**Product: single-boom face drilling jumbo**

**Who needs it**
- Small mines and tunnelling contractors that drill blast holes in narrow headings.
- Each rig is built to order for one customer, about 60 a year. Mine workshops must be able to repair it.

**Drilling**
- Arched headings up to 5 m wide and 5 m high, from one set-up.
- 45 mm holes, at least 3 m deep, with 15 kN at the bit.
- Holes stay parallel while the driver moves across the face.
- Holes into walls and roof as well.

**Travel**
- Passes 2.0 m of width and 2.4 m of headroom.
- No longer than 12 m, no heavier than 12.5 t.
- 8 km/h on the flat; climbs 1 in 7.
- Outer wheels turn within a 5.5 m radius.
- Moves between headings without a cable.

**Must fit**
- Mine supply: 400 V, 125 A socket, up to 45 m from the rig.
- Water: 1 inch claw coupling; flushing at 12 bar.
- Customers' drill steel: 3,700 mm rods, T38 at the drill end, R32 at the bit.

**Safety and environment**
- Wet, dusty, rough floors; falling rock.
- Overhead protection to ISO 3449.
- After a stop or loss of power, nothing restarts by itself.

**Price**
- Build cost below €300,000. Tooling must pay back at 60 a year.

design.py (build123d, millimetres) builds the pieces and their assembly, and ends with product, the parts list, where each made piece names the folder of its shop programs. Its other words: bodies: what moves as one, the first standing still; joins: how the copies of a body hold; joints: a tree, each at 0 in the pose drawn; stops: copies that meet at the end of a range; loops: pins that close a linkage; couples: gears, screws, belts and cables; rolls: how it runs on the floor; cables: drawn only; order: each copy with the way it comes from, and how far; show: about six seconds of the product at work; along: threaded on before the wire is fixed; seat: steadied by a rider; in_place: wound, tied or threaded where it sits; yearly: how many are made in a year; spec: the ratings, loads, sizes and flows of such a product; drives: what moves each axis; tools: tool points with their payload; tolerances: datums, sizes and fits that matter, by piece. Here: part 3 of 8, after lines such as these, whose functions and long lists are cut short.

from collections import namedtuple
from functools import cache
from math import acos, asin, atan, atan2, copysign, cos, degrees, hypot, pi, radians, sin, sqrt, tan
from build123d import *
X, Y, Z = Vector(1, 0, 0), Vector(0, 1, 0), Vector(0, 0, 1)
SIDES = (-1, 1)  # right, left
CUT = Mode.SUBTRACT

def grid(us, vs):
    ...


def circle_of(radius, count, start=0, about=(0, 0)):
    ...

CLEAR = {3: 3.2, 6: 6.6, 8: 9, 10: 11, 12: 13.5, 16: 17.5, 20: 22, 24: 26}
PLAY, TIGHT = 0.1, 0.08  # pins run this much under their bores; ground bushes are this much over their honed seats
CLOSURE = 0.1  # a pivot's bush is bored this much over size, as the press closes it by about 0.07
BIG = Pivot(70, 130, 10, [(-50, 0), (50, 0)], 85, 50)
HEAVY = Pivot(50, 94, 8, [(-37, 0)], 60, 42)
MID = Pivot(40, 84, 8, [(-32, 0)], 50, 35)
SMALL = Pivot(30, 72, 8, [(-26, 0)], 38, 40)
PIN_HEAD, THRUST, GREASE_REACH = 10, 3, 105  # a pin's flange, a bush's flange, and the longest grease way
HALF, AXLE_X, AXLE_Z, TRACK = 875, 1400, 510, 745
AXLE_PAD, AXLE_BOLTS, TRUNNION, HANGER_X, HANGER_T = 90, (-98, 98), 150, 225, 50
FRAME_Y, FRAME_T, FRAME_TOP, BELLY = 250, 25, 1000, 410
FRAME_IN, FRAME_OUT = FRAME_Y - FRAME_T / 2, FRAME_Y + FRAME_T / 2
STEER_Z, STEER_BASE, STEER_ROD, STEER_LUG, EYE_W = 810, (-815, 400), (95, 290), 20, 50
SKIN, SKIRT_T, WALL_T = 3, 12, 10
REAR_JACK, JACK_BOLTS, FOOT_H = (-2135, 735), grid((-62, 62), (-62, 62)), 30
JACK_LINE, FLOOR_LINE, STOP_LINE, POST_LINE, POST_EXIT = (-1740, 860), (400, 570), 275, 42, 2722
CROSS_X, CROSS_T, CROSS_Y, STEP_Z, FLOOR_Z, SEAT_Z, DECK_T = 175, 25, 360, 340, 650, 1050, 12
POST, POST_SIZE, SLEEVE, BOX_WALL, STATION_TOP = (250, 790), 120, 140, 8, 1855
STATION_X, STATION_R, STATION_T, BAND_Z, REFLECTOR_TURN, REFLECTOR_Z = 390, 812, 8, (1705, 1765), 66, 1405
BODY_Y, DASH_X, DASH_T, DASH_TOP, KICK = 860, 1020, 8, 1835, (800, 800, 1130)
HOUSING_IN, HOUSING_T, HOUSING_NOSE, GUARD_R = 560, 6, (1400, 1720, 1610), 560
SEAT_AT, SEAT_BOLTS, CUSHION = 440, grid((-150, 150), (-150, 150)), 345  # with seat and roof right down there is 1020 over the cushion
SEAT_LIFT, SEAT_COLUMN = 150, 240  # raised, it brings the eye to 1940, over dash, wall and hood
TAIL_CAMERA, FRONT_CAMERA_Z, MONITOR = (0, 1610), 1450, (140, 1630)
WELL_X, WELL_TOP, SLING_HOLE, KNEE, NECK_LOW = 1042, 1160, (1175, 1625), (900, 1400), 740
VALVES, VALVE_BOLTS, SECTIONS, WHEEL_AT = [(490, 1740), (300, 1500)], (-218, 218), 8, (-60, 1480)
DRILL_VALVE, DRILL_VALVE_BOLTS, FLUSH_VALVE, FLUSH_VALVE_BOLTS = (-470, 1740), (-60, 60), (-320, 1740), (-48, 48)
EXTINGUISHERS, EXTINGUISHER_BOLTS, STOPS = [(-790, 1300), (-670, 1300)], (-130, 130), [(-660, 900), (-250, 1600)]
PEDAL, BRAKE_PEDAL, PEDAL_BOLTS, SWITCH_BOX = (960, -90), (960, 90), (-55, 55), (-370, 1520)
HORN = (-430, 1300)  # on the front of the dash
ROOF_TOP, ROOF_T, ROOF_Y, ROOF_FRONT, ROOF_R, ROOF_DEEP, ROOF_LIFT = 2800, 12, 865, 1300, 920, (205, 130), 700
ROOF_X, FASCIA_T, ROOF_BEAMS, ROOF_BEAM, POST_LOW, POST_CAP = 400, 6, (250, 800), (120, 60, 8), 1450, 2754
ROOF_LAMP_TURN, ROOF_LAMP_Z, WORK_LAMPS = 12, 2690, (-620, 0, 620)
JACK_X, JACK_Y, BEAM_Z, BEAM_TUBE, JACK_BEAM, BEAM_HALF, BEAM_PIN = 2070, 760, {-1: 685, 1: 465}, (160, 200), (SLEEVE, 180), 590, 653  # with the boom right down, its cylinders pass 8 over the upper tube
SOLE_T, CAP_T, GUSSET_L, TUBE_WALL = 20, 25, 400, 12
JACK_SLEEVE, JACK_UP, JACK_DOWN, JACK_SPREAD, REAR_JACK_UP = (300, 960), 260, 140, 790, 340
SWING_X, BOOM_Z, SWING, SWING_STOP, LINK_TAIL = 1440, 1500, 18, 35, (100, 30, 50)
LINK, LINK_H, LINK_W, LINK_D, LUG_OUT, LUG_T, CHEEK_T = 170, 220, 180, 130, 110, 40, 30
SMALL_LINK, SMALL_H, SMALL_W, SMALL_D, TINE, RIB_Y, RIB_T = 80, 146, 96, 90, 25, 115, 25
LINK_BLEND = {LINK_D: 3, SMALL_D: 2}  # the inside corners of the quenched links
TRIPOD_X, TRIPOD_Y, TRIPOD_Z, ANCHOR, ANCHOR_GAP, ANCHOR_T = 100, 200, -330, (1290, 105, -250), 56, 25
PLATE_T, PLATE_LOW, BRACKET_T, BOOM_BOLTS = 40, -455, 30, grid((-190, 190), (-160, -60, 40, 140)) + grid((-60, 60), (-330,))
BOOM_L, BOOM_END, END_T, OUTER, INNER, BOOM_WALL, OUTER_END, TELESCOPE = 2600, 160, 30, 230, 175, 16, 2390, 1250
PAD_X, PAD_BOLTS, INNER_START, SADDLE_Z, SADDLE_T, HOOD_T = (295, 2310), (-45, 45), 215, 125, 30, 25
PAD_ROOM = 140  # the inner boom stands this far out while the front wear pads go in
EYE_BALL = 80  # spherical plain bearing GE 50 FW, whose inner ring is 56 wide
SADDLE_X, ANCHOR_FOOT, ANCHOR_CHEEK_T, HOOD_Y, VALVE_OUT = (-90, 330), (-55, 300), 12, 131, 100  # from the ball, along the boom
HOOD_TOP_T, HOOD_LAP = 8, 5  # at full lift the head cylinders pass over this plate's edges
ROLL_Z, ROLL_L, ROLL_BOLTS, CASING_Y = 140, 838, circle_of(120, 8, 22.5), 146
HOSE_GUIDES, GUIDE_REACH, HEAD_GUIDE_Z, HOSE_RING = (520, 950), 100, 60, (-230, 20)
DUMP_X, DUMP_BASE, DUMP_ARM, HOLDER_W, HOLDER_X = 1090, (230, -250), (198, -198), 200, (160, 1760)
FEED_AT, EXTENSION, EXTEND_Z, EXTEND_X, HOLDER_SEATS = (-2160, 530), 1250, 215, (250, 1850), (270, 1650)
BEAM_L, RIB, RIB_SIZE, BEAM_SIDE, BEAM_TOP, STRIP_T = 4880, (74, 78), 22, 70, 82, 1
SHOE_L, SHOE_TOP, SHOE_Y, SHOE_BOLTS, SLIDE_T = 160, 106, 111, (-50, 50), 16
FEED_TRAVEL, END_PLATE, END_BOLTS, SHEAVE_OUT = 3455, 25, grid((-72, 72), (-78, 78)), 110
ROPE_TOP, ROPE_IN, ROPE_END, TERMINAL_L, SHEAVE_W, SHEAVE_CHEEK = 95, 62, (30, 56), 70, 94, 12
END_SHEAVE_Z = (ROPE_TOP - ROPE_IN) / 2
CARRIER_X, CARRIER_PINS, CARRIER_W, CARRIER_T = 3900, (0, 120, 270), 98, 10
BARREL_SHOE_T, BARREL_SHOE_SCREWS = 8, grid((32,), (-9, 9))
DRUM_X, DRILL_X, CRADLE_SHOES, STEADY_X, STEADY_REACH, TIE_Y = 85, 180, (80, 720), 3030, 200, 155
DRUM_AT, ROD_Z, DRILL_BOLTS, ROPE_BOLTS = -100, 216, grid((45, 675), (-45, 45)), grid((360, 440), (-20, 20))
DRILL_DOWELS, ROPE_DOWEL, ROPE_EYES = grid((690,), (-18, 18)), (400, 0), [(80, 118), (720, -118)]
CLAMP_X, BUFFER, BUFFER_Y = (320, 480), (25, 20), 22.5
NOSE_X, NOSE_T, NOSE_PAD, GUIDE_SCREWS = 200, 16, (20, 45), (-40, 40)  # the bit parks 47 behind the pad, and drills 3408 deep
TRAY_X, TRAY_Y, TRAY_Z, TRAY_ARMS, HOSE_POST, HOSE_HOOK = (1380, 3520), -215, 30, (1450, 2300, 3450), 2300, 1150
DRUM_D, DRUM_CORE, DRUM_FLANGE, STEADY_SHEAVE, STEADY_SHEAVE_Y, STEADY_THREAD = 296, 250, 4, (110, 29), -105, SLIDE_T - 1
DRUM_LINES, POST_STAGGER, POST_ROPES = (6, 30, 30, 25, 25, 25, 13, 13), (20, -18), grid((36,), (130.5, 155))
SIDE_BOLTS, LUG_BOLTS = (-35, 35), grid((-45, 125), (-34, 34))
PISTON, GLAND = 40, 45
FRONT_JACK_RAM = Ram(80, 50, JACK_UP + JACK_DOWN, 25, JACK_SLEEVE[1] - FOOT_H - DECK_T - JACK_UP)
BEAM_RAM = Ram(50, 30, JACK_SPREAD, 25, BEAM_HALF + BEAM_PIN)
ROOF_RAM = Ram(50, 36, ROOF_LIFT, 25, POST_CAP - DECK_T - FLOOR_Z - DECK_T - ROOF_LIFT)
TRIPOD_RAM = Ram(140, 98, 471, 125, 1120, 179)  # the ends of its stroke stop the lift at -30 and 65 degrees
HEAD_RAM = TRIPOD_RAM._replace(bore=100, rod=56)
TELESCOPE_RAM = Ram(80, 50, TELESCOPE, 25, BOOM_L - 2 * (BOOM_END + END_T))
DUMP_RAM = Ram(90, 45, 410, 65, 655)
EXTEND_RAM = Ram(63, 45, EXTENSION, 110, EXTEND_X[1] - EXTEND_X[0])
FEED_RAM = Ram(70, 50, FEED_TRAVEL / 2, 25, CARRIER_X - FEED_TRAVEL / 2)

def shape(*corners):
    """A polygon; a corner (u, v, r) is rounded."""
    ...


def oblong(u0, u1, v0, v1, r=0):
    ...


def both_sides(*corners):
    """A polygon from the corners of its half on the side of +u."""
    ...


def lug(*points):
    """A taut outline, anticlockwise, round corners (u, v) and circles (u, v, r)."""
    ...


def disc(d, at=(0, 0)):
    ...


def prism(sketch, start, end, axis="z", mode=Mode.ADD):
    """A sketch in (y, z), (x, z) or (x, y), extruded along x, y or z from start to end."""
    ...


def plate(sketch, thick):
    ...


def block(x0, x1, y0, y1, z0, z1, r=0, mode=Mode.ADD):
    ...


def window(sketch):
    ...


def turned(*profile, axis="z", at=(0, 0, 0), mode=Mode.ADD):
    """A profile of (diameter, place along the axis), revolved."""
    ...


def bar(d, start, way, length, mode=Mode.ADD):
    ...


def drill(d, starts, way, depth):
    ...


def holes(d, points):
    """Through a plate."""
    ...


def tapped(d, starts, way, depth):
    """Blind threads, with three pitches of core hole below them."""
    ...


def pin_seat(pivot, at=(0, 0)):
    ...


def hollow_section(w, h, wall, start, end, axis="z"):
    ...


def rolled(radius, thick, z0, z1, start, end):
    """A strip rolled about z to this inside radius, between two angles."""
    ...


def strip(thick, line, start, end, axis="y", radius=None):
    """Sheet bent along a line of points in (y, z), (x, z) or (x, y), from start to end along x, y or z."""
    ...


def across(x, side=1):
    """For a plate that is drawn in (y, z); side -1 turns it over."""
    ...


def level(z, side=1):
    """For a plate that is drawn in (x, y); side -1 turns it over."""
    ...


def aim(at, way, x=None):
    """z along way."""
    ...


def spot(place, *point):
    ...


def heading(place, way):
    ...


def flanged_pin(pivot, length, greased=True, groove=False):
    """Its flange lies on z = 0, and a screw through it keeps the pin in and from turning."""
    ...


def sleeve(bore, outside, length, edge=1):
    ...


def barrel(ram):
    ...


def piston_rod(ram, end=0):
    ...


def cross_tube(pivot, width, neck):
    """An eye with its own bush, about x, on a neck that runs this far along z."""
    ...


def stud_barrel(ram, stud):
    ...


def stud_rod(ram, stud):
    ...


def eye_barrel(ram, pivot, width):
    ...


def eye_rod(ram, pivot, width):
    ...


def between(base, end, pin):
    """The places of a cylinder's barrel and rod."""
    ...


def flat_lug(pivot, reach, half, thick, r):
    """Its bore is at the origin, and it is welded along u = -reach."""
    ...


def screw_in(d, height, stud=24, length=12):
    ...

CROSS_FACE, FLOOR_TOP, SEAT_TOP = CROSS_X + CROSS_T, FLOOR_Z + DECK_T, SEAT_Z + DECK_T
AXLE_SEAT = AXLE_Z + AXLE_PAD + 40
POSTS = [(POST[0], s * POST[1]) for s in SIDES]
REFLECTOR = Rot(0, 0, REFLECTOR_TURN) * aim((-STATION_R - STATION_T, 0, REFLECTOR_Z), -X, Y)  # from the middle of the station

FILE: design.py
@cache
def make_axle_seat():
    with BuildPart() as p:
        plate(oblong(-135, 135, -50, 50), AXLE_SEAT - AXLE_Z - AXLE_PAD)
        holes(20, grid(AXLE_BOLTS, (0,)))
    return p.part


@cache
def make_boom_bracket():
    with BuildPart() as p:
        plate(both_sides((310, -470), (310, 200, 60)), BRACKET_T)
        holes(20, BOOM_BOLTS)
    return p.part


@cache
def make_floor():
    with BuildPart() as p:  # drawn across the rig
        plate(both_sides((CROSS_Y, CROSS_FACE), (CROSS_Y, CROSS_X), (BODY_Y + 5, CROSS_X, 25), (BODY_Y + 5, KICK[0] + 12)), DECK_T)
        holes(CLEAR[24], [(y, x) for x, y in POSTS])
        holes(18, [(-POST[1], POST[0] + POST_LINE), (-STOPS[0][0], STOP_LINE)])
        holes(10, [(y, SEAT_AT + x) for x, y in SEAT_BOLTS])
    return p.part


@cache
def make_floor_mat():
    with BuildPart() as p:
        plate(oblong(POST[0] + 100, KICK[0] - 30, 25 - BODY_Y, BODY_Y - 25, 20), 6)
        window(oblong(POST[0], SEAT_AT + 187, -FRAME_Y - 24, FRAME_Y + 24, 10))
    return p.part


@cache
def make_front_skirt():
    x, y = CROSS_X + SKIRT_T / 2 + 2, BODY_Y - SKIRT_T / 2
    with BuildPart() as p:
        strip(SKIRT_T, [(x, CROSS_Y), (x, y), (POST[0] + 100, y)], (STEP_Z - FLOOR_Z) / 2, (FLOOR_Z - STEP_Z) / 2, "z", 30)
    return p.part


@cache
def make_step():
    with BuildPart() as p:
        strip(6, [(600, FLOOR_Z), (600, STEP_Z + 3), (BODY_Y, STEP_Z + 3)], -228, 228, "x")
    return p.part


@cache
def make_lower_wall():
    with BuildPart() as p:
        plate(oblong(CROSS_Y, POST[1] - SLEEVE / 2, FLOOR_TOP, SEAT_Z), DECK_T)
        holes(10, [(-STOPS[0][0], STOPS[0][1])])
    return p.part


def post_sleeve(length):
    with BuildPart() as p:
        hollow_section(SLEEVE, SLEEVE, BOX_WALL, 0, length)
    return p.part


@cache
def make_post_sleeve():
    return post_sleeve(STATION_TOP - FLOOR_TOP)


@cache
def make_seat_deck():
    back = POST[0] - SLEEVE / 2
    with BuildPart() as p:
        plate(disc(2 * (STATION_R + STATION_T + 2), (STATION_X, 0)), DECK_T)
        window(shape((back, -900), (1300, -900), (1300, 900), (back, 900), (back, POST[1] - SLEEVE / 2), (back + SLEEVE, POST[1] - SLEEVE / 2),
                     (back + SLEEVE, SLEEVE / 2 - POST[1]), (back, SLEEVE / 2 - POST[1])))
        holes(150, [(0, 0)])  # for the upper hinge pin
        window(oblong(CROSS_FACE, back + SLEEVE + 50, -FRAME_IN, FRAME_IN, 20))  # for the seat's back
    return p.part


def station_strip(radius, z0, z1):
    end = degrees(acos((STATION_X - POST[0] + SLEEVE / 2) / radius))
    with BuildPart() as p:
        rolled(radius, STATION_T, z0, z1, 180 - end, 180 + end)
    return p.part


@cache
def make_station_wall():
    with BuildPart() as p:
        add(station_strip(STATION_R, SEAT_TOP, STATION_TOP))
        drill(CLEAR[10], [spot(REFLECTOR, 0, 0, 1)], -heading(REFLECTOR, Z), STATION_T + 2)
    return p.part


@cache
def make_reflector():
    with BuildPart() as p:
        block(-35, 35, -60, 60, 0, 10, 6)
        bar(10, (0, 0, 0), -Z, 20)
    return p.part


@cache
def make_station_band():
    return station_strip(STATION_R + STATION_T, *BAND_Z)


@cache
def make_dash():
    screws = [(y + u, z) for y, z in VALVES for u in VALVE_BOLTS] + [(y, z + v) for y, z in EXTINGUISHERS for v in EXTINGUISHER_BOLTS]
    screws += [(DRILL_VALVE[0], DRILL_VALVE[1] + v) for v in DRILL_VALVE_BOLTS] + [(FLUSH_VALVE[0], FLUSH_VALVE[1] + v) for v in FLUSH_VALVE_BOLTS]
    fittings = [(8, screws + [(WHEEL_AT[0] + u, WHEEL_AT[1]) for u in (-70, 70)]), (10, [STOPS[1], SWITCH_BOX, HORN]), (CLEAR[10], [MONITOR]), (76, [WHEEL_AT])]
    with BuildPart() as p:
        strip(DASH_T, [(DASH_X, DASH_TOP), (DASH_X, KICK[2]), KICK[:2], (KICK[0], FLOOR_TOP)], -BODY_Y, BODY_Y)
        block(DASH_X - 10, DASH_X + 10, -250, 250, DASH_TOP - 130, DASH_TOP, mode=CUT)  # the driver's view of the boom
        block(KICK[0] - 10, DASH_X + 10, -FRAME_OUT, FRAME_OUT, FLOOR_TOP, WELL_TOP, mode=CUT)  # room for his legs
        for s in SIDES:  # the frame's sides pass through, and are welded to it
            block(DASH_X - 10, DASH_X + 10, *sorted((s * (FRAME_IN - 1), s * FRAME_OUT)), WELL_TOP, KNEE[1], mode=CUT)
        for (y, z), w, h in [*[(at, 24 * SECTIONS, 33) for at in VALVES], (DRILL_VALVE, 86, 48), (FLUSH_VALVE, 38, 28)]:  # the valves' ports face forward
            prism(oblong(y - w, y + w, z - h, z + h, 10), DASH_X - 10, DASH_X + 10, "x", CUT)
        for d, points in fittings:
            drill(d, [(DASH_X - 5, y, z) for y, z in points], X, 10)
    return p.part


@cache
def make_foot_well():
    floor = FLOOR_TOP - DASH_T / 2
    with BuildPart() as p:
        strip(DASH_T, [(KICK[0] + 12, floor), (WELL_X, floor), (WELL_X, WELL_TOP + 30)], -FRAME_IN, FRAME_IN)
        for d, spots in ((8, PEDAL_BOLTS), (40, (0,))):
            drill(d, [(x, y + u, FLOOR_TOP) for x, y in (PEDAL, BRAKE_PEDAL) for u in spots], -Z, DASH_T)
    return p.part


@cache
def make_housing_side():
    rear, (bend, nose, low) = DASH_X + DASH_T / 2, HOUSING_NOSE
    with BuildPart() as p:
        plate(shape((rear, 900), (nose, 900), (nose, low, 60), (bend, DASH_TOP, 60), (rear, DASH_TOP)), HOUSING_T)
        window(disc(2 * GUARD_R + 12, (AXLE_X, AXLE_Z)))
    return p.part


@cache
def make_housing_inner_side():
    with BuildPart() as p:
        add(make_housing_side())
        window(oblong(DASH_X + 40, DASH_X + 260, 1200, 1700, 40))
    return p.part


@cache
def make_housing_cover():
    (bend, nose, low), half, t = HOUSING_NOSE, (BODY_Y - HOUSING_IN) / 2 - HOUSING_T, HOUSING_T / 2
    foot = AXLE_Z + sqrt((GUARD_R + 6) ** 2 - (nose - HOUSING_T - AXLE_X) ** 2)
    with BuildPart() as p:
        strip(HOUSING_T, [(DASH_X + DASH_T / 2, DASH_TOP - t), (bend - 0.8, DASH_TOP - t), (nose - t, low - 1.3), (nose - t, foot)], -half, half, radius=60 - HOUSING_T)
        drill(10, [(nose, 0, FRONT_CAMERA_Z)], -X, HOUSING_T)
    return p.part


@cache
def make_mudguard():
    with BuildPart() as p:
        rolled(GUARD_R, 6, -(HALF - HOUSING_IN) / 2, (HALF - HOUSING_IN) / 2, 8, 172)
    return p.part


@cache
def make_mudguard_lip():
    with BuildPart() as p:
        plate(disc(2 * GUARD_R + 12), 6)
        window(disc(2 * GUARD_R - 70))
        window(shape((0, 0), *circle_of(900, 1, 172), (-900, -900), (900, -900), *circle_of(900, 1, 8)))
    return p.part


@cache
def make_seat_base():
    with BuildPart() as p:
        block(-175, 175, -175, 175, 0, 8, 15)
        turned((180, 8), (220, 8), (220, SEAT_COLUMN), (160 + PLAY, SEAT_COLUMN), (160 + PLAY, SEAT_COLUMN - 40), (180, SEAT_COLUMN - 40))
        drill(CLEAR[10], [(x, y, 0) for x, y in SEAT_BOLTS], Z, 8)
    return p.part


@cache
def make_seat():
    pan = [(-200, -100, 20), (270, -100, 30), (280, 15, 40), (-130, -5, 40), (-200, 545, 35), (-285, 535, 35)]
    low, collar, cushion = 8 + SEAT_LIFT, SEAT_COLUMN - 40, CUSHION + SEAT_LIFT
    with BuildPart() as p:  # raised
        turned((0, low), (180 - PLAY, low), (180 - PLAY, collar), (160, collar), (160, cushion - 90), (0, cushion - 90))
        prism(shape(*[(x, cushion + z, r) for x, z, r in pan]), -225, 225, "y")
    return p.part


@cache
def make_monitor():
    with BuildPart() as p:
        block(-100, 100, -65, 65, 0, 35, 10)
        block(-82, 82, -44, 52, 33, 35, mode=CUT)
        bar(10, (0, 0, 0), -Z, 22)
    return p.part


def hand_lever(x):
    bar(10, (x, 20, 105), (0, 0.4, 1), 110)
    with Locations((x, 62, 210)):
        Sphere(15)


@cache
def make_valve_bank():
    with BuildPart() as p:
        block(VALVE_BOLTS[0] - 20, VALVE_BOLTS[1] + 20, -40, 40, 0, 14, 8)
        for k in range(SECTIONS):
            x = 48 * (k - (SECTIONS - 1) / 2)
            block(x - 23, x + 23, -55, 35, 14, 110, 4)
            hand_lever(x)
        holes(CLEAR[8], grid(VALVE_BOLTS, (0,)))
    return p.part


@cache
def make_drilling_valve():
    with BuildPart() as p:  # a lever and a gauge each for feed, rotation and percussion
        block(-95, 95, -75, 75, 0, 14, 8)
        block(-95, 95, -45, 45, 14, 110, 4)
        for x in (-62, 0, 62):
            hand_lever(x)
            bar(54, (x, -16, 110), Z, 25)
        drill(CLEAR[8], [(0, v, 0) for v in DRILL_VALVE_BOLTS], Z, 14)
    return p.part


@cache
def make_flushing_valve():
    with BuildPart() as p:
        block(-50, 50, -60, 60, 0, 8, 8)
        block(-45, 45, -32, 32, 8, 110, 4)
        for x in (-25, 25):
            hand_lever(x)
        drill(CLEAR[8], [(0, v, 0) for v in FLUSH_VALVE_BOLTS], Z, 8)
    return p.part


@cache
def make_steering_unit():
    with BuildPart() as p:
        block(-88, 88, -45, 45, 0, 12, 10)
        turned((0, 12), (90, 12), (90, 150), (40, 150), (40, 260), (0, 260))
        with Locations((0, 0, 250)):
            Torus(150, 14)
            with PolarLocations(75, 3, 90):
                Box(150, 16, 10)
        holes(CLEAR[8], grid((-70, 70), (0,)))
    return p.part


def pedal(*tread):
    with BuildPart() as p:
        block(-70, 70, -30, 30, 0, 12, 8)
        block(-35, 35, -30, 30, 12, 80, 6)
        prism(shape((-45, 190), (-33, 196), *tread, (25, 78), (-25, 78), (-25, 150)), -40, 40, "x")
        holes(CLEAR[8], grid(PEDAL_BOLTS, (0,)))
    return p.part


@cache
def make_pedal():
    return pedal((150, 52), (140, 42))  # toe forward, heel reverse


@cache
def make_brake_pedal():
    return pedal((70, 90), (60, 78))


@cache
def make_switch_box():
    with BuildPart() as p:
        bar(10, (0, 0, 0), -Z, 10)
        block(-40, 40, -95, 95, 0, 60, 8)
        for u, v in grid((-19, 19), (-66, -22, 22, 66)):  # key and starter; brake off and park; pump on and off; reset and light, whose knob is pushed for the horn
            bar(26, (u, v, 60), Z, 16)
    return p.part


@cache
def make_horn():
    return screw_in(95, 55, 10, DASH_T)


@cache
def make_extinguisher():
    with BuildPart() as p:
        block(-20, 20, -150, 150, 0, 8)
        block(-15, 15, -90, 90, 8, 50)
        turned((0, -150), (104, -150, 15), (104, 190, 30), (30, 215), (30, 250), (0, 250), axis="y", at=(0, 0, 95))
        drill(CLEAR[8], [(0, v, 0) for v in EXTINGUISHER_BOLTS], Z, 8)
    return p.part


# ---------------------------------------------------------------- roof

ROOF_UNDER = ROOF_TOP - ROOF_T
ROOF_CORNER = degrees(asin(ROOF_Y / ROOF_R))
ROOF_SIDE = ROOF_X - ROOF_R * cos(radians(ROOF_CORNER))
ROOF_LAMPS = [Pos(ROOF_X, 0, ROOF_LAMP_Z) * Rot(0, 0, s * ROOF_LAMP_TURN) * aim((-ROOF_R, 0, 0), -X) for s in SIDES]
FRONT_LAMPS = [aim((ROOF_FRONT - 90, y, ROOF_TOP - ROOF_DEEP[1] + 30), X) for y in WORK_LAMPS]


@cache
def make_roof_plate():
    with BuildPart() as p:
        with BuildSketch():
            with BuildLine():
                Polyline((ROOF_SIDE, -ROOF_Y), (ROOF_FRONT, -ROOF_Y), (ROOF_FRONT, ROOF_Y), (ROOF_SIDE, ROOF_Y))
                ThreePointArc((ROOF_SIDE, ROOF_Y), (ROOF_X - ROOF_R, 0), (ROOF_SIDE, -ROOF_Y))
            make_face()
        extrude(amount=ROOF_T / 2, both=True)
        holes(60, POSTS)  # a socket reaches the cylinder's nut
    return p.part


@cache
def make_rear_fascia():
    with BuildPart() as p:
        rolled(ROOF_R - FASCIA_T, FASCIA_T, ROOF_T - ROOF_DEEP[0], 0, 180 - ROOF_CORNER, 180 + ROOF_CORNER)
        for s in SIDES:
            out = Vector(*circle_of(1, 1, 180 + s * ROOF_LAMP_TURN)[0])
            drill(CLEAR[10], [out * (ROOF_R + 1) + Z * (ROOF_LAMP_Z - ROOF_UNDER)], -out, 10)
    return p.part


@cache
def make_side_fascia():
    rear = ROOF_X - (ROOF_R - FASCIA_T) * cos(radians(ROOF_CORNER))
    with BuildPart() as p:
        plate(shape((rear, ROOF_UNDER), (rear, ROOF_TOP - ROOF_DEEP[0]), (POST[0] + 150, ROOF_TOP - ROOF_DEEP[0] + 20, 300),
                    (ROOF_FRONT - 45, ROOF_TOP - ROOF_DEEP[1], 10), (ROOF_FRONT, ROOF_UNDER)), FASCIA_T)
    return p.part


@cache
def make_front_fascia():
    with BuildPart() as p:
        plate(oblong(FASCIA_T - ROOF_Y, ROOF_Y - FASCIA_T, ROOF_TOP - ROOF_DEEP[1] - 10, ROOF_UNDER), 10)
        holes(10, grid(WORK_LAMPS, (ROOF_TOP - ROOF_DEEP[1] + 30,)))
    return p.part


@cache
def make_roof_beam():
    with BuildPart() as p:
        hollow_section(*ROOF_BEAM, POST_SIZE / 2 - POST[1], POST[1] - POST_SIZE / 2)
    return p.part

@cache
def make_roof_post():
    with BuildPart() as p:
        hollow_section(POST_SIZE, POST_SIZE, 8, 0, ROOF_UNDER - POST_LOW)
        drill(30, [(POST_SIZE / 2, 0, POST_EXIT - POST_LOW)], -X, 8)  # for the lamps' cable
    return p.part


@cache
def make_post_cap():
    half = POST_SIZE / 2 - 8.1
    with BuildPart() as p:
        plate(oblong(-half, half, -half, half, 8), DECK_T)
        holes(CLEAR[24], [(0, 0)])
    return p.part


@cache
def make_roof_barrel():
    return stud_barrel(ROOF_RAM, 44)


@cache
def make_roof_rod():
    return stud_rod(ROOF_RAM, 44)


# ---------------------------------------------------------------- front jacks on their sliding beams

JACKS = {s: Pos(JACK_X, s * JACK_Y, 0) for s in SIDES}
BEAM_PINS = [aim((JACK_X + SLEEVE / 2, s * BEAM_PIN, BEAM_Z[s]), X, Z) for s in SIDES]
BEAM_RAMS = [between((JACK_X, -s * BEAM_HALF, BEAM_Z[s]), (JACK_X, s * BEAM_PIN, BEAM_Z[s]), X) for s in SIDES]


@cache
def make_beam_tube():
    with BuildPart() as p:
        hollow_section(*BEAM_TUBE, BOX_WALL, -BEAM_HALF, BEAM_HALF)
    return p.part


@cache
def make_beam_tube_end():
    rise, (w, h) = (BEAM_Z[-1] - BEAM_Z[1]) / 2, (v / 2 + 1 for v in JACK_BEAM)
    with BuildPart() as p:  # closes one tube, and is a collar round the other's mouth
        plate(oblong(-w - 28, w + 28, -rise - h - 55, rise + h + 55, 40), CAP_T)
        window(oblong(-w, w, rise - h, rise + h, 22))
        holes(24, [(0, -rise)])
    return p.part


@cache
def make_beam_sole():
    with BuildPart() as p:  # under each tube, where the beam's inner end bears
        plate(oblong(-BEAM_TUBE[0] / 2, BEAM_TUBE[0] / 2, -BEAM_HALF, BEAM_HALF), SOLE_T)
    return p.part


@cache
def make_jack_beam():
    with BuildPart() as p:
        hollow_section(*JACK_BEAM, TUBE_WALL, 10 - BEAM_HALF, JACK_Y - SLEEVE / 2)
        drill(SMALL.d, [(-SLEEVE / 2, 0, BEAM_PIN)], X, SLEEVE)
        drill(SMALL.screw, [(SLEEVE / 2, s * SMALL.spots[0][0], BEAM_PIN) for s in SIDES], -X, TUBE_WALL)
    return p.part


@cache
def make_jack_sleeve():
    return post_sleeve(JACK_SLEEVE[1] - JACK_SLEEVE[0])


@cache
def make_jack_cap():
    with BuildPart() as p:
        plate(oblong(-68, 68, -68, 68, 16), CAP_T)
        holes(24, [(0, 0)])
    return p.part


@cache
def make_jack_leg():
    with BuildPart() as p:
        hollow_section(POST_SIZE, POST_SIZE, 8, 0, JACK_SLEEVE[1] - JACK_UP - FOOT_H - DECK_T - 20)
    return p.part


@cache
def make_leg_sole():
    with BuildPart() as p:
        plate(oblong(-58, 58, -58, 58, 14), DECK_T)
        holes(CLEAR[24], [(0, 0)])
    return p.part


@cache
def make_front_jack_barrel():
    return stud_barrel(FRONT_JACK_RAM, CAP_T)


@cache
def make_front_jack_rod():
    return stud_rod(FRONT_JACK_RAM, 40)


@cache
def make_beam_barrel():
    return stud_barrel(BEAM_RAM, CAP_T)


@cache
def make_beam_rod():
    return eye_rod(BEAM_RAM, SMALL, JACK_BEAM[0] - 2 * TUBE_WALL - 2)


@cache
def make_beam_pin():
    return flanged_pin(SMALL, SLEEVE, greased=False)  # nothing turns on it


# ---------------------------------------------------------------- boom
# The front tripod is the rear one turned end for end. The rod side of each rear cylinder (78.5 cm2) is piped to the piston side (78.5 cm2)
# of the front one across from it, so both make the same stroke and the feed stays parallel.

FOOT = Pos(SWING_X, 0, BOOM_Z)
BOOM = FOOT * Rot(0, 0, SWING) * Pos(LINK, 0, 0)
HEAD = BOOM * Pos(BOOM_L + LINK, 0, 0) * Rot(0, 0, -SWING)
CROWN, NOSE = HEAD * Rot(0, 180, 0), BOOM * Pos(BOOM_L, 0, 0) * Rot(0, 180, 0)
ROLL = HEAD * Pos(LUG_OUT + PLATE_T, 0, ROLL_Z)
FORK = SMALL_W / 2 + 0.5 + TINE
CROSS_LINK, CYLINDER_LINK = (LINK, LINK_H - 2 * THRUST, LINK_W - 2 * THRUST, LINK_D), (SMALL_LINK, SMALL_H - 2 * THRUST, SMALL_W - 2 * THRUST, SMALL_D)
Leg = namedtuple("Leg", "link barrel rod ball fork_pin link_pin ball_pin")


def tripod_leg(foot, boom, side):
    ball = boom * Pos(ANCHOR[0], side * ANCHOR[1], ANCHOR[2])
    base = foot * Pos(TRIPOD_X, side * TRIPOD_Y, TRIPOD_Z)
    seen = (base.inverse() * ball).position
    link = base * Rot(0, 0, degrees(atan2(seen.Y, seen.X)))
    barrel_place, rod_place = between(ball.position, spot(link, SMALL_LINK, 0, 0), heading(link, Y * side))
    return Leg(link, barrel_place, rod_place, ball * aim((0, 0, 0), Y), rod_place * aim((FORK, 0, 0), X, Z),
               base * Pos(0, 0, SMALL_H / 2 + 0.5 + LUG_T),
               boom * aim((ANCHOR[0], side * (ANCHOR[1] + ANCHOR_GAP / 2 + ANCHOR_T), ANCHOR[2]), Y * side, -Z))


REAR_LEGS, FRONT_LEGS = [tripod_leg(FOOT, BOOM, s) for s in SIDES], [tripod_leg(CROWN, NOSE, s) for s in SIDES]
LEGS = REAR_LEGS + FRONT_LEGS
LINKS = [FOOT * Rot(0, 0, SWING), CROWN * Rot(0, 0, -SWING)]
UPRIGHT_PINS = [foot * Pos(0, 0, LINK_H / 2 + 0.5 + LUG_T) for foot in (FOOT, CROWN)]
LEVEL_PINS = [boom * aim((0, -LINK_W / 2 - 0.5 - CHEEK_T, 0), -Y, X) for boom in (BOOM, NOSE)]


def main_lugs(foot):
    return [foot * level(s * (LINK_H + 1 + LUG_T) / 2) for s in SIDES]


def small_lugs(foot):
    return [foot * Pos(TRIPOD_X, y * TRIPOD_Y, 0) * level(TRIPOD_Z + s * (SMALL_H + 1 + LUG_T) / 2) for y in SIDES for s in SIDES]


def anchor_lugs(boom):
    return [boom * Pos(ANCHOR[0], y * ANCHOR[1] + s * (ANCHOR_GAP + ANCHOR_T) / 2, ANCHOR[2]) * aim((0, 0, 0), Y, -Z) for y in SIDES for s in SIDES]


def link_bushes(link, reach, height, width, long):
    return [link * aim((0, 0, s * (height / 2 - long)), Z * s) for s in SIDES] + [link * aim((reach, s * (width / 2 - long), 0), Y * s) for s in SIDES]


def cast_link(reach, height, width, d, stock=0):
    """An upright and a level boss on a web, drafted from the parting at z = 0."""
    top, web = height / 2 + stock, 0.45 * d
    wide = (0.4 if reach < d else 0.3) * d  # it fills the crevice between bosses that run into each other
    narrow = wide - 0.03 * d
    turned((0, -top), (d - 0.05 * top, -top), (d, 0), (d - 0.05 * top, top), (0, top))
    end, draft = width / 2 + stock, 0.015 * d if stock else 0
    bar(d, (reach, -end - draft, 0), Y, 2 * (end + draft))
    for s in SIDES if stock else ():
        prism(shape((s * end, -d / 2), (s * (end + draft), 0), (s * end, d / 2), (s * (end + 9), d / 2), (s * (end + 9), -d / 2)), reach - d / 2, reach + d / 2, "x", CUT)
    prism(both_sides((narrow, -web), (wide, 0), (narrow, web)), 0, reach, "x")
    fillet(edges(Select.NEW), LINK_BLEND[d])


def tailed_link(*sizes):
    """Its tail swings between the two stops on the plate."""
    length, half, high = LINK_TAIL
    cast_link(*sizes)
    extrude(oblong(-length, 0, -half, half), amount=high, both=True, taper=1.5)
    fillet(edges(Select.NEW), LINK_BLEND[LINK_D])


def cross_link(body, pivot, reach, height, width, d):
    with BuildPart() as p:
        body(reach, height, width, d)
        drill(pivot.bush, [(0, 0, -height / 2)], Z, height)
        drill(pivot.bush, [(reach, -width / 2, 0)], Y, width)
    return p.part


@cache
def make_cross_link():
    return cross_link(tailed_link, BIG, *CROSS_LINK)


@cache
def make_cylinder_link():
    return cross_link(cast_link, HEAVY, *CYLINDER_LINK)


@cache
def make_boom_plate():
    with BuildPart() as p:
        plate(both_sides((290, PLATE_LOW, 10), (290, 100, 30), (215, 190, 30)), PLATE_T)
        holes(CLEAR[20], BOOM_BOLTS)
    return p.part


@cache
def make_head_plate():
    with BuildPart() as p:
        plate(both_sides((270, PLATE_LOW, 10), (270, -200, 30), (150, -40, 60), (150, 170, 10)), PLATE_T)
        holes(16, [(y, z - ROLL_Z) for y, z in ROLL_BOLTS])
    return p.part


def ribbed_lug(pivot, reach, half, r):
    with BuildPart() as p:  # its straight edges are welded to the ribs
        plate(lug((0, 0, r), (-45, half), (-reach, half), (-reach, -half), (-45, -half)), LUG_T)
        pin_seat(pivot)
    return p.part


@cache
def make_main_lug():
    return ribbed_lug(BIG, LUG_OUT, RIB_Y, 82)


@cache
def make_small_lug():
    return ribbed_lug(HEAVY, LUG_OUT + TRIPOD_X, TRIPOD_Y - RIB_Y - RIB_T, 52)


@cache
def make_lug_web():
    with BuildPart() as p:
        plate(oblong(-LUG_OUT, TRIPOD_X - SMALL_D / 2 - 6, -(SMALL_H + 1) / 2, (SMALL_H + 1) / 2), RIB_T)
    return p.part


@cache
def make_plate_rib():
    top, front = LINK_H / 2 + LUG_T + 10, TRIPOD_X - 55
    with BuildPart() as p:
        plate(shape((-LUG_OUT, PLATE_LOW), (front, PLATE_LOW, 10), (front, -200, 30), (-15, -110, 60), (-15, 100, 30), (-45, top, 10), (-LUG_OUT, top)), RIB_T)
    return p.part


@cache
def make_swing_stop():
    near, far = (tuple(spot(Rot(0, 0, SWING_STOP), -reach, -LINK_TAIL[1], 0))[:2] for reach in (62, LINK_TAIL[0] + 5))
    with BuildPart() as p:
        plate(shape((-LUG_OUT, -RIB_Y), (-20, -RIB_Y), (-20, -80), near, far, (-LUG_OUT, far[1])), 50)
    return p.part


@cache
def make_boom_cheek():
    return flat_lug(BIG, BOOM_END, 108, CHEEK_T, 82)


@cache
def make_boom_end():
    with BuildPart() as p:
        plate(oblong(-HOOD_Y - HOOD_T, HOOD_Y + HOOD_T, -SADDLE_Z, SADDLE_Z), END_T)
        holes(CLEAR[24], [(0, 0)])
        holes(36, [(55, -55)])
    return p.part


def boom_tube(size, start, end, pads):
    with BuildPart() as p:
        hollow_section(size, size, BOOM_WALL, start, end, "x")
        for way in (Y, Z):
            drill(CLEAR[8], [X * (pads + u) - way * (size / 2) for u in PAD_BOLTS], way, size)
    return p.part


@cache
def make_outer_tube():
    return boom_tube(OUTER, BOOM_END + END_T, OUTER_END, PAD_X[1])


@cache
def make_inner_tube():
    return boom_tube(INNER, INNER_START, BOOM_L - BOOM_END - END_T, PAD_X[0])


PAD_T = (OUTER - INNER) / 2 - BOOM_WALL - 0.3
FACES = [BOOM * Rot(90 * k, 0, 0) for k in range(4)]


@cache
def make_wear_pad():
    with BuildPart() as p:  # its thickness is milled to suit each pair of tubes
        block(-75, 75, -63, 63, 0, PAD_T, 8)
        holes(8, grid(PAD_BOLTS, (0,)))
    return p.part


@cache
def make_mouth_plate():
    with BuildPart() as p:  # stiffens the wall under the pad that carries the boom
        plate(shape((-200, -30, 20), (-80, -85, 20), (OUTER_END - PAD_X[1], -85), (OUTER_END - PAD_X[1], 85), (-80, 85, 20), (-200, 30, 20)), 10)
        holes(11, grid(PAD_BOLTS, (0,)))
    return p.part


@cache
def make_boom_doubler():
    with BuildPart() as p:
        plate(shape((-380, 0, 30), (-250, -80), (250, -80), (380, 0, 30), (250, 80), (-250, 80)), SADDLE_Z - OUTER / 2)
    return p.part


@cache
def make_saddle():
    half = ANCHOR[1] + ANCHOR_GAP / 2 + ANCHOR_T + 12
    with BuildPart() as p:
        plate(oblong(*SADDLE_X, -half, half, 15), SADDLE_T)
    return p.part


@cache
def make_anchor_cheek():
    rear, front = SADDLE_X
    with BuildPart() as p:  # takes the saddle's load straight into the tube's side wall; its tips end on the neutral axis
        plate(shape((rear, -SADDLE_Z), (front, -SADDLE_Z), (front + 260, 0, 30), (front, 75, 100), (rear + 40, 75, 100), (rear - 210, 0, 30)), ANCHOR_CHEEK_T)
    return p.part


@cache
def make_anchor_lug():
    reach = -ANCHOR[2] - SADDLE_Z - SADDLE_T
    with BuildPart() as p:
        plate(lug((0, 0, 52), *[(-reach, -x) for x in ANCHOR_FOOT]), ANCHOR_T)
        pin_seat(HEAVY)
    return p.part


@cache
def make_boom_hood():
    root, tip = BOOM_END + END_T, ANCHOR[0] + SADDLE_X[1] - 10
    with BuildPart() as p:  # with its top it forms a channel, which takes both head cylinders' push
        plate(shape((root, -SADDLE_Z), (tip, -SADDLE_Z), (tip, 0, 30), (tip - 590, SADDLE_Z, 300), (root, SADDLE_Z)), HOOD_T)
        holes(28, [(BOOM_L - PAD_X[1] + u, 0) for u in PAD_BOLTS])  # a socket reaches the wear pad's bolts
    return p.part


@cache
def make_boom_hood_top():
    with BuildPart() as p:  # it ends short of the tube's mouth, where the wear pads go in
        plate(oblong(BOOM_L - OUTER_END + PAD_ROOM + 10, ANCHOR[0] + SADDLE_X[0], -HOOD_Y - HOOD_LAP, HOOD_Y + HOOD_LAP), HOOD_TOP_T)
    return p.part


@cache
def make_hose_guide():
    with BuildPart() as p:
        plate(lug((0, 0, 72), (-GUIDE_REACH, 50), (-GUIDE_REACH, -50)), 12)
        holes(104, [(0, 0)])
    return p.part


BOOM_GUIDES = [BOOM * Pos(0, s * (OUTER / 2 + GUIDE_REACH), 0) * across(x, s) for s in SIDES for x in HOSE_GUIDES]
HEAD_GUIDES = [CROWN * Pos(0, s * (150 + GUIDE_REACH), HEAD_GUIDE_Z) * across(-LUG_OUT - PLATE_T / 2, s) for s in SIDES]


@cache
def make_upright_pin():
    return flanged_pin(BIG, LINK_H + 1 + 2 * LUG_T)


@cache
def make_level_pin():
    return flanged_pin(BIG, LINK_W + 1 + 2 * CHEEK_T)


@cache
def make_link_pin():
    return flanged_pin(HEAVY, SMALL_H + 1 + 2 * LUG_T)


@cache
def make_fork_pin():
    return flanged_pin(HEAVY, 2 * FORK)


@cache
def make_ball_pin():
    return flanged_pin(HEAVY, ANCHOR_GAP + 2 * ANCHOR_T)


def ball_barrel(ram):
    with BuildPart() as p:
        barrel(ram)
        prism(lug((0, 0, 68), (42, ram.foot - 20), (-42, ram.foot - 20)), -14, 14, "x")
        Sphere(EYE_BALL / 2 + 0.1, rotation=(0, 90, 0), mode=CUT)
        block(0.55 * ram.bore, VALVE_OUT, -25, 25, ram.foot + 20, ram.foot + 110)  # load-holding valve
    return p.part


def fork_rod(ram):
    with BuildPart() as p:
        piston_rod(ram, -70)
        prism(lug((0, 0, 48), (-36, -100), (36, -100)), -FORK, FORK, "x")
        block(TINE - FORK, FORK - TINE, -60, 60, -56, 60, mode=CUT)
        drill(HEAVY.d, [(-FORK, 0, 0)], X, 2 * FORK)
        drill(HEAVY.screw, [(FORK, 0, HEAVY.spots[0][0])], -X, TINE)
    return p.part


@cache
def make_tripod_barrel():
    return ball_barrel(TRIPOD_RAM)


@cache
def make_head_barrel():
    return ball_barrel(HEAD_RAM)


def eye_ball():
    with BuildPart() as p:
        Sphere(EYE_BALL / 2)
        Cylinder(EYE_BALL, ANCHOR_GAP - 0.4, mode=Mode.INTERSECT)
        Hole(HEAVY.d / 2)
    return p.part


@cache
def make_tripod_ball():
    return eye_ball()


@cache
def make_head_ball():
    return eye_ball()


@cache
def make_tripod_rod():
    return fork_rod(TRIPOD_RAM)


@cache
def make_head_rod():
    return fork_rod(HEAD_RAM)


@cache
def make_telescope_barrel():
    return stud_barrel(TELESCOPE_RAM, 62)


@cache
def make_telescope_rod():
    return stud_rod(TELESCOPE_RAM, 62)


# ---------------------------------------------------------------- roll unit, casing and feed holder, drawn on the roll axis

CASING_FACE, HOLDER_TOP = ROLL_L + END_T, FEED_AT[1] - SHOE_TOP - SLIDE_T
DUMP_END = (DUMP_X + DUMP_ARM[0], DUMP_ARM[1])
DUMP_PIN = ROLL * aim((DUMP_X, -CASING_Y - 20, 0), -Y, X)
DUMP_RAM_PINS = [ROLL * aim((DUMP_BASE[0], -CASING_Y - 20, DUMP_BASE[1]), -Y, X), ROLL * aim((DUMP_END[0], -HOLDER_W / 2 - 20, DUMP_END[1]), -Y, X)]
EXTEND_PINS = [ROLL * aim((x, -EYE_W / 2 - 20, EXTEND_Z), -Y, -Z) for x in EXTEND_X]
DUMP_PLACES = between(spot(ROLL, DUMP_BASE[0], 0, DUMP_BASE[1]), spot(ROLL, DUMP_END[0], 0, DUMP_END[1]), Y)
EXTEND_PLACES = between(*[spot(ROLL, x, 0, EXTEND_Z) for x in EXTEND_X], Z.cross(X))


@cache
def make_roll_housing():
    with BuildPart() as p:
        turned((0, 0), (280, 0), (280, 25), (203, 25), (203, 740), (226, 750), (226, ROLL_L - 36), (120.1, ROLL_L - 36), (120.1, 700.1), (170.2, 700.1),
               (170.2, 99.9), (0, 99.9), axis="x")
        block(330, 470, 90, 132, -35, 35)  # counterbalance valve
        drill(CLEAR[16], [(0, y, z) for y, z in ROLL_BOLTS], X, 25)
    return p.part


@cache
def make_roll_shaft():
    with BuildPart() as p:
        turned((0, 100), (170, 100), (170, 700), (120, 700), (120, ROLL_L - 35), (280, ROLL_L - 35), (280, ROLL_L), (0, ROLL_L), axis="x")
        drill(16, [(ROLL_L, y, z) for y, z in ROLL_BOLTS], -X, 35)
    return p.part


@cache
def make_casing_plate():
    with BuildPart() as p:
        plate(oblong(-CASING_Y, CASING_Y, -140, 140), END_T)
        holes(CLEAR[16], ROLL_BOLTS)
    return p.part


@cache
def make_casing_cheek():
    with BuildPart() as p:
        plate(lug((DUMP_X, 0, 115), (CASING_FACE + 20, 140), (ROLL_L - 120, 140), (*DUMP_BASE, 55), (CASING_FACE + 20, -160)), 20)
        pin_seat(BIG, (DUMP_X, 0))
        pin_seat(MID, DUMP_BASE)
    return p.part


@cache
def make_holder_box():
    with BuildPart() as p:
        hollow_section(HOLDER_W, 120, 8, *HOLDER_X, "x")
    return p.part


@cache
def make_holder_cheek():
    with BuildPart() as p:
        plate(lug((*DUMP_END, 50), (DUMP_X + 420, HOLDER_TOP - 110), (DUMP_X + 420, HOLDER_TOP - 30), (DUMP_X - 260, HOLDER_TOP - 30),
                  (DUMP_X - 260, HOLDER_TOP - 110), (DUMP_X, 0, 90)), 20)
        holes(110, [(DUMP_X, 0)])
        pin_seat(MID, DUMP_END)
    return p.part


@cache
def make_dump_boss():
    return sleeve(BIG.bush, 109.8, 2 * (CASING_Y - THRUST) - 1)


@cache
def make_holder_seat():
    with BuildPart() as p:
        plate(oblong(-100, 100, -135, 135, 12), SLIDE_T)
        holes(10, grid(SHOE_BOLTS, (-SHOE_Y, SHOE_Y)))
    return p.part


@cache
def make_hose_arm():
    half, (y, z) = HOLDER_W / 2 + 5, HOSE_RING
    with BuildPart() as p:  # closes the holder's box
        plate(shape((half, HOLDER_TOP), (-half - 25, HOLDER_TOP, 20), (y - 145, z - 100, 70), (y + 85, z - 100, 70), (-half + 20, HOLDER_TOP - 125, 30), (half, HOLDER_TOP - 125)), 12)
        holes(130, [HOSE_RING])
    return p.part


@cache
def make_holder_lug():
    return flat_lug(MID, HOLDER_TOP - 120 - EXTEND_Z, 70, 20, 46)


@cache
def make_dump_pin():
    return flanged_pin(BIG, 2 * CASING_Y + 40)


@cache
def make_casing_pin():
    return flanged_pin(MID, 2 * CASING_Y + 40)


@cache
def make_arm_pin():
    return flanged_pin(MID, HOLDER_W + 40)


@cache
def make_dump_barrel():
    return eye_barrel(DUMP_RAM, MID, 2 * CASING_Y - 1)


@cache
def make_dump_rod():
    return eye_rod(DUMP_RAM, MID, HOLDER_W - 1)


@cache
def make_extension_barrel():
    with BuildPart() as p:
        barrel(EXTEND_RAM)
        cross_tube(MID, EYE_W - 1, EXTEND_RAM.foot - 20)
    return p.part


@cache
def make_extension_rod():
    return eye_rod(EXTEND_RAM, MID, EYE_W - 1)


# ---------------------------------------------------------------- feed, drawn from the middle of the beam's rear end

FEED = ROLL * Pos(FEED_AT[0], 0, FEED_AT[1])
FEED_ENDS = [FEED * Rot(0, 0, 180), FEED * Pos(BEAM_L, 0, 0)]  # x outward
SLIDE_TOP, LUG_X = SHOE_TOP + SLIDE_T, EXTEND_X[1] - FEED_AT[0]
SHEAVE_PINS = [end * aim((SHEAVE_OUT, -SHEAVE_W / 2 - 0.5 - SHEAVE_CHEEK, END_SHEAVE_Z), -Y, X) for end in FEED_ENDS]
CARRIER = FEED * Pos(CARRIER_X, 0, 0)
END_SHEAVES = [end * aim((SHEAVE_OUT, 0, END_SHEAVE_Z), Y) for end in FEED_ENDS]
CARRIER_SHEAVES = [CARRIER * aim((x, 0, 0), Y) for x in CARRIER_PINS[1:]]
TENSIONERS = [end * aim((-40, *ROPE_END), -X) for end in FEED_ENDS]
FEED_GLAND = FEED_RAM.foot + PISTON + FEED_RAM.stroke + GLAND
BARREL_SHOES = [FEED * Rot(90 + 90 * s, 0, 0) * across(FEED_GLAND + BARREL_SHOE_T / 2) for s in SIDES]
DRILL = FEED * Pos(DRILL_X, 0, ROD_Z)
STEADY = FEED * Pos(STEADY_X, 0, 0)
ROD_GUIDES = [STEADY * aim((STEADY_REACH, 0, ROD_Z), -X, Y), FEED_ENDS[1] * aim((NOSE_X, 0, ROD_Z), -X, Y)]
STEADY_ROPE_Z = SLIDE_TOP + (STEADY_SHEAVE[1] + 1) / 2
DRUM_LEVELS = [SLIDE_TOP + 0.5 + sum(d + 2 + DRUM_FLANGE for d in DRUM_LINES[:k]) + DRUM_FLANGE + line / 2 + 1 for k, line in enumerate(DRUM_LINES)]
DRUM_H = sum(d + 2 + DRUM_FLANGE for d in DRUM_LINES) + DRUM_FLANGE
POST_HOLES = [(d, POST_STAGGER[k % 2], z) for k, (d, z) in enumerate(zip(DRUM_LINES, DRUM_LEVELS))][1:]
POST_TENSIONERS = [FEED * aim((HOSE_POST + s * 24, TRAY_Y + y, z), X * s) for s, (y, z) in zip(SIDES, POST_ROPES)]
BUFFERS = grid((DRILL_X + CLAMP_X[0] - BUFFER[0] / 2, DRILL_X + CLAMP_X[1] + FEED_TRAVEL + BUFFER[0] / 2), (-BUFFER_Y, BUFFER_Y))


def shoes(x, up=1):
    """A pair of slide shoes on the upper or the lower ribs."""
    return [FEED * Pos(x, 0, 0) * Rot(90 - 90 * up, 0, 90 - 90 * s) * Pos(0, 0, RIB[1]) for s in SIDES]


def shoe_bolts(places):
    return [place * aim((x, SHOE_Y, RIB[1] - SHOE_TOP), -Z) for place in places for x in SHOE_BOLTS]


HOLDER_SHOES = [shoe for x in HOLDER_SEATS for shoe in shoes(x - FEED_AT[0], -1)]
CRADLE_PLACES = [shoe for x in CRADLE_SHOES for shoe in shoes(DRILL_X + x)]
HALF_SHOES = shoes(DRUM_X) + shoes(STEADY_X)


def all_round(*quarter):
    half = [*quarter, *[(y, -z, *r) for y, z, *r in reversed(quarter)]]
    return half + [(-y, *rest) for y, *rest in reversed(half)]


def beam_section():
    """Outline with four solid guide ribs, and the hollow with its two tracks."""
    (y, z), s = RIB, RIB_SIZE
    return (all_round((y - s + BEAM_TOP - z, BEAM_TOP, 3), (y, z + s, 1), (y + s, z, 1), (y, z - s, 1), (y - 8, z - s + 8, 1), (y - 13, z - s + 3, 2), (BEAM_SIDE, 44, 4)),
            all_round((52, 75, 6), (52, 30, 2), (60, 28, 2)))


@cache
def make_feed_beam():
    outline, hollow = beam_section()
    with BuildPart() as p:
        prism(shape(*outline), 0, BEAM_L, "x")
        prism(shape(*hollow), 0, BEAM_L, "x", CUT)
        for x, way in ((0, X), (BEAM_L, -X)):
            tapped(12, [(x, y, z) for y, z in END_BOLTS], way, 28)
        drill(10, [(x + u, -BEAM_SIDE, 0) for x in (*TRAY_ARMS, HOSE_HOOK) for u in SIDE_BOLTS], Y, 10)
        drill(CLEAR[10], [(LUG_X + x, y, -BEAM_TOP) for x, y in LUG_BOLTS], Z, 7)
        drill(6, [(x, y, BEAM_TOP) for x, y in BUFFERS], -Z, 7)
    return p.part


@cache
def make_wear_strip():
    s, lip = RIB_SIZE + STRIP_T * 0.8, 5.5
    with BuildPart() as p:  # four to a rib, slid on from the end
        strip(STRIP_T, [(-lip, s - lip), (0, s), (s, 0), (0, -s), (-lip, lip - s)], -BEAM_L / 8 + 0.1, BEAM_L / 8 - 0.1, "x", 1)
    return p.part


def shoe_section():
    top = SHOE_TOP - RIB[1]
    return [(84, -top, 1), (132, -top, 4), (132, top, 4), (84, top, 1), (84, top - 8, 1), (122, top - 8, 1), (122, 8 - top, 1), (84, 8 - top, 1)]


def pad_section():
    apex, top = RIB[0] + RIB_SIZE + 2, SHOE_TOP - RIB[1] - 8.1
    return [(82, -top), (121.9, -top, 1.5), (121.9, top, 1.5), (82, top), (82, apex - 82), (apex, 0), (82, 82 - apex)]


def shoe(section):
    with BuildPart() as p:
        prism(shape(*section), -SHOE_L / 2, SHOE_L / 2, "x")
        holes(CLEAR[10], grid(SHOE_BOLTS, (SHOE_Y,)))
    return p.part


@cache
def make_slide_shoe():
    return shoe(shoe_section())


@cache
def make_slide_pad():
    return shoe(pad_section())


@cache
def make_beam_end():
    with BuildPart() as p:
        plate(both_sides((100, -102, 8), (100, 102, 8), (12, 102), (12, ROPE_TOP - 12, 6)), END_PLATE)
        holes(CLEAR[12], END_BOLTS)
        holes(24, [(0, 0)])
        holes(22, [(0, -ROPE_IN), (32, -45)])
        holes(12, [ROPE_END])
    return p.part


def sheave_cheek(outline):
    with BuildPart() as p:
        plate(outline, SHEAVE_CHEEK)
        pin_seat(SMALL, (SHEAVE_OUT, END_SHEAVE_Z))
    return p.part


@cache
def make_rear_cheek():
    return sheave_cheek(oblong(END_PLATE, NOSE_X, -80, 102))


@cache
def make_nose_cheek():
    return sheave_cheek(shape((END_PLATE, -90), (NOSE_X, -90), (NOSE_X, ROD_Z + 55), (NOSE_X - 50, ROD_Z + 55, 15), (NOSE_X - 50, 102, 20), (END_PLATE, 102)))


@cache
def make_rear_cap():
    with BuildPart() as p:
        plate(oblong(-100, 100, -85, 102, 12), 8)
    return p.part


@cache
def make_nose_plate():
    with BuildPart() as p:
        plate(both_sides((70, -90, 10), (70, ROD_Z + 70, 25)), NOSE_T)
        guide_seat()
        holes(16, [(0, NOSE_PAD[0])])
    return p.part


@cache
def make_nose_pad():
    return screw_in(125, NOSE_PAD[1], 16, NOSE_T)


@cache
def make_guide_bush():
    with BuildPart() as p:
        turned((48, -NOSE_T), (62, -NOSE_T), (63.6, 2 - NOSE_T), (63.6, 0), (94, 0), (94, 19), (92, 20), (54, 20), (48, 14))
        holes(CLEAR[6], grid(GUIDE_SCREWS, (0,)))
    return p.part


def guide_seat():
    holes(64, [(0, ROD_Z)])
    holes(6, grid(GUIDE_SCREWS, (ROD_Z,)))


def sheave(pitch, width, bore):
    half, rim = width / 2, pitch + 8
    with BuildPart() as p:
        turned((bore + 1, -half), (58, -half), (58, -12), (rim, -12), (rim, -5.5), (pitch - 10, -5.5), (pitch - 10, 5.5), (rim, 5.5), (rim, 12), (58, 12), (58, half),
               (bore + 1, half), (bore, half - 0.5), (bore, 0.5 - half))
    return p.part


def sheave_bushes(places, width):
    return [place * aim((0, 0, s * width / 2), -Z * s) for place in places for s in SIDES]


@cache
def make_end_sheave():
    return sheave(ROPE_TOP + ROPE_IN, SHEAVE_W, SMALL.bush)


@cache
def make_carrier_sheave():
    return sheave(2 * ROPE_IN, CARRIER_W, SMALL.bush)


@cache
def make_sheave_bush():
    return sleeve(SMALL.d + CLOSURE, SMALL.bush + TIGHT, SMALL.long)


@cache
def make_sheave_pin():
    return flanged_pin(SMALL, SHEAVE_W + 1 + 2 * SHEAVE_CHEEK)


@cache
def make_carrier_cheek():
    with BuildPart() as p:  # runs in the beam's tracks
        plate(oblong(CARRIER_PINS[0] - 40, CARRIER_PINS[-1] + 40, -27, 27, 6), CARRIER_T)
        holes(SMALL.d - 6, grid(CARRIER_PINS, (0,)))
    return p.part


@cache
def make_carrier_pin():
    half, d, end = CARRIER_W / 2 + 0.5, SMALL.d - PLAY, SMALL.d - 6 + TIGHT
    tip = half + CARRIER_T - 1
    with BuildPart() as p:
        turned((0, -tip), (end - 2, -tip), (end, 1 - tip), (end, -half), (d, -half), (d, half), (end, half), (end, tip - 1), (end - 2, tip), (0, tip))
    return p.part


@cache
def make_feed_barrel():
    with BuildPart() as p:
        add(stud_barrel(FEED_RAM, END_PLATE))
        drill(6, [(s * u, v, FEED_GLAND) for u, v in BARREL_SHOE_SCREWS for s in SIDES], -Z, 14)
    return p.part


@cache
def make_barrel_shoe():
    with BuildPart() as p:  # two of them hold the barrel's gland in the beam's tracks, so that only the rod is a free column
        plate(oblong(FEED_RAM.rod / 2 + 1, 59.5, -27.5, 27.5, 3), BARREL_SHOE_T)
        holes(CLEAR[6], BARREL_SHOE_SCREWS)
    return p.part


@cache
def make_feed_rod():
    return eye_rod(FEED_RAM, SMALL, CARRIER_W)


@cache
def make_lug_seat():
    with BuildPart() as p:
        plate(oblong(-62, 142, -50, 50, 8), SLIDE_T)
        holes(CLEAR[10], LUG_BOLTS)
    return p.part


@cache
def make_nut_bar():
    with BuildPart() as p:  # inside the beam, it takes the lug's screws
        block(-62, 142, -12, 12, 0, 12)
        holes(10, [(x, 0) for x, _ in LUG_BOLTS[::2]])
    return p.part


@cache
def make_feed_lug():
    reach = FEED_AT[1] - BEAM_TOP - SLIDE_T - EXTEND_Z
    with BuildPart() as p:
        plate(lug((0, 0, 46), (-reach, 105), (-reach, -25)), 20)
        pin_seat(MID)
    return p.part


def slide_plate(outline, shoe_places):
    plate(outline, SLIDE_T)
    holes(10, [(x + u, s * SHOE_Y) for x in shoe_places for u in SHOE_BOLTS for s in SIDES])


@cache
def make_cradle():
    with BuildPart() as p:
        slide_plate(oblong(0, CRADLE_SHOES[1] + SHOE_L / 2, -132, 132, 12), CRADLE_SHOES)
        holes(CLEAR[12], DRILL_BOLTS)
        holes(CLEAR[10], ROPE_BOLTS)
        holes(16, [*DRILL_DOWELS, ROPE_DOWEL])  # dowels take the feed force and the hammer's reaction; the drill's two are reamed with it, once it is screwed on
        holes(8, ROPE_EYES)
    return p.part


@cache
def make_rope_block():
    half = SHOE_TOP - ROPE_TOP
    with BuildPart() as p:  # both ropes end in it
        block(*CLAMP_X, -34, 34, -half, half)
        holes(10, ROPE_BOLTS)
        holes(16, [ROPE_DOWEL])
        for x, way in zip(CLAMP_X, (X, -X)):
            tapped(12, [(x, 0, 0)], way, 22)
    return p.part


@cache
def make_rope_terminal():
    return screw_in(18, TERMINAL_L, 12, 18)
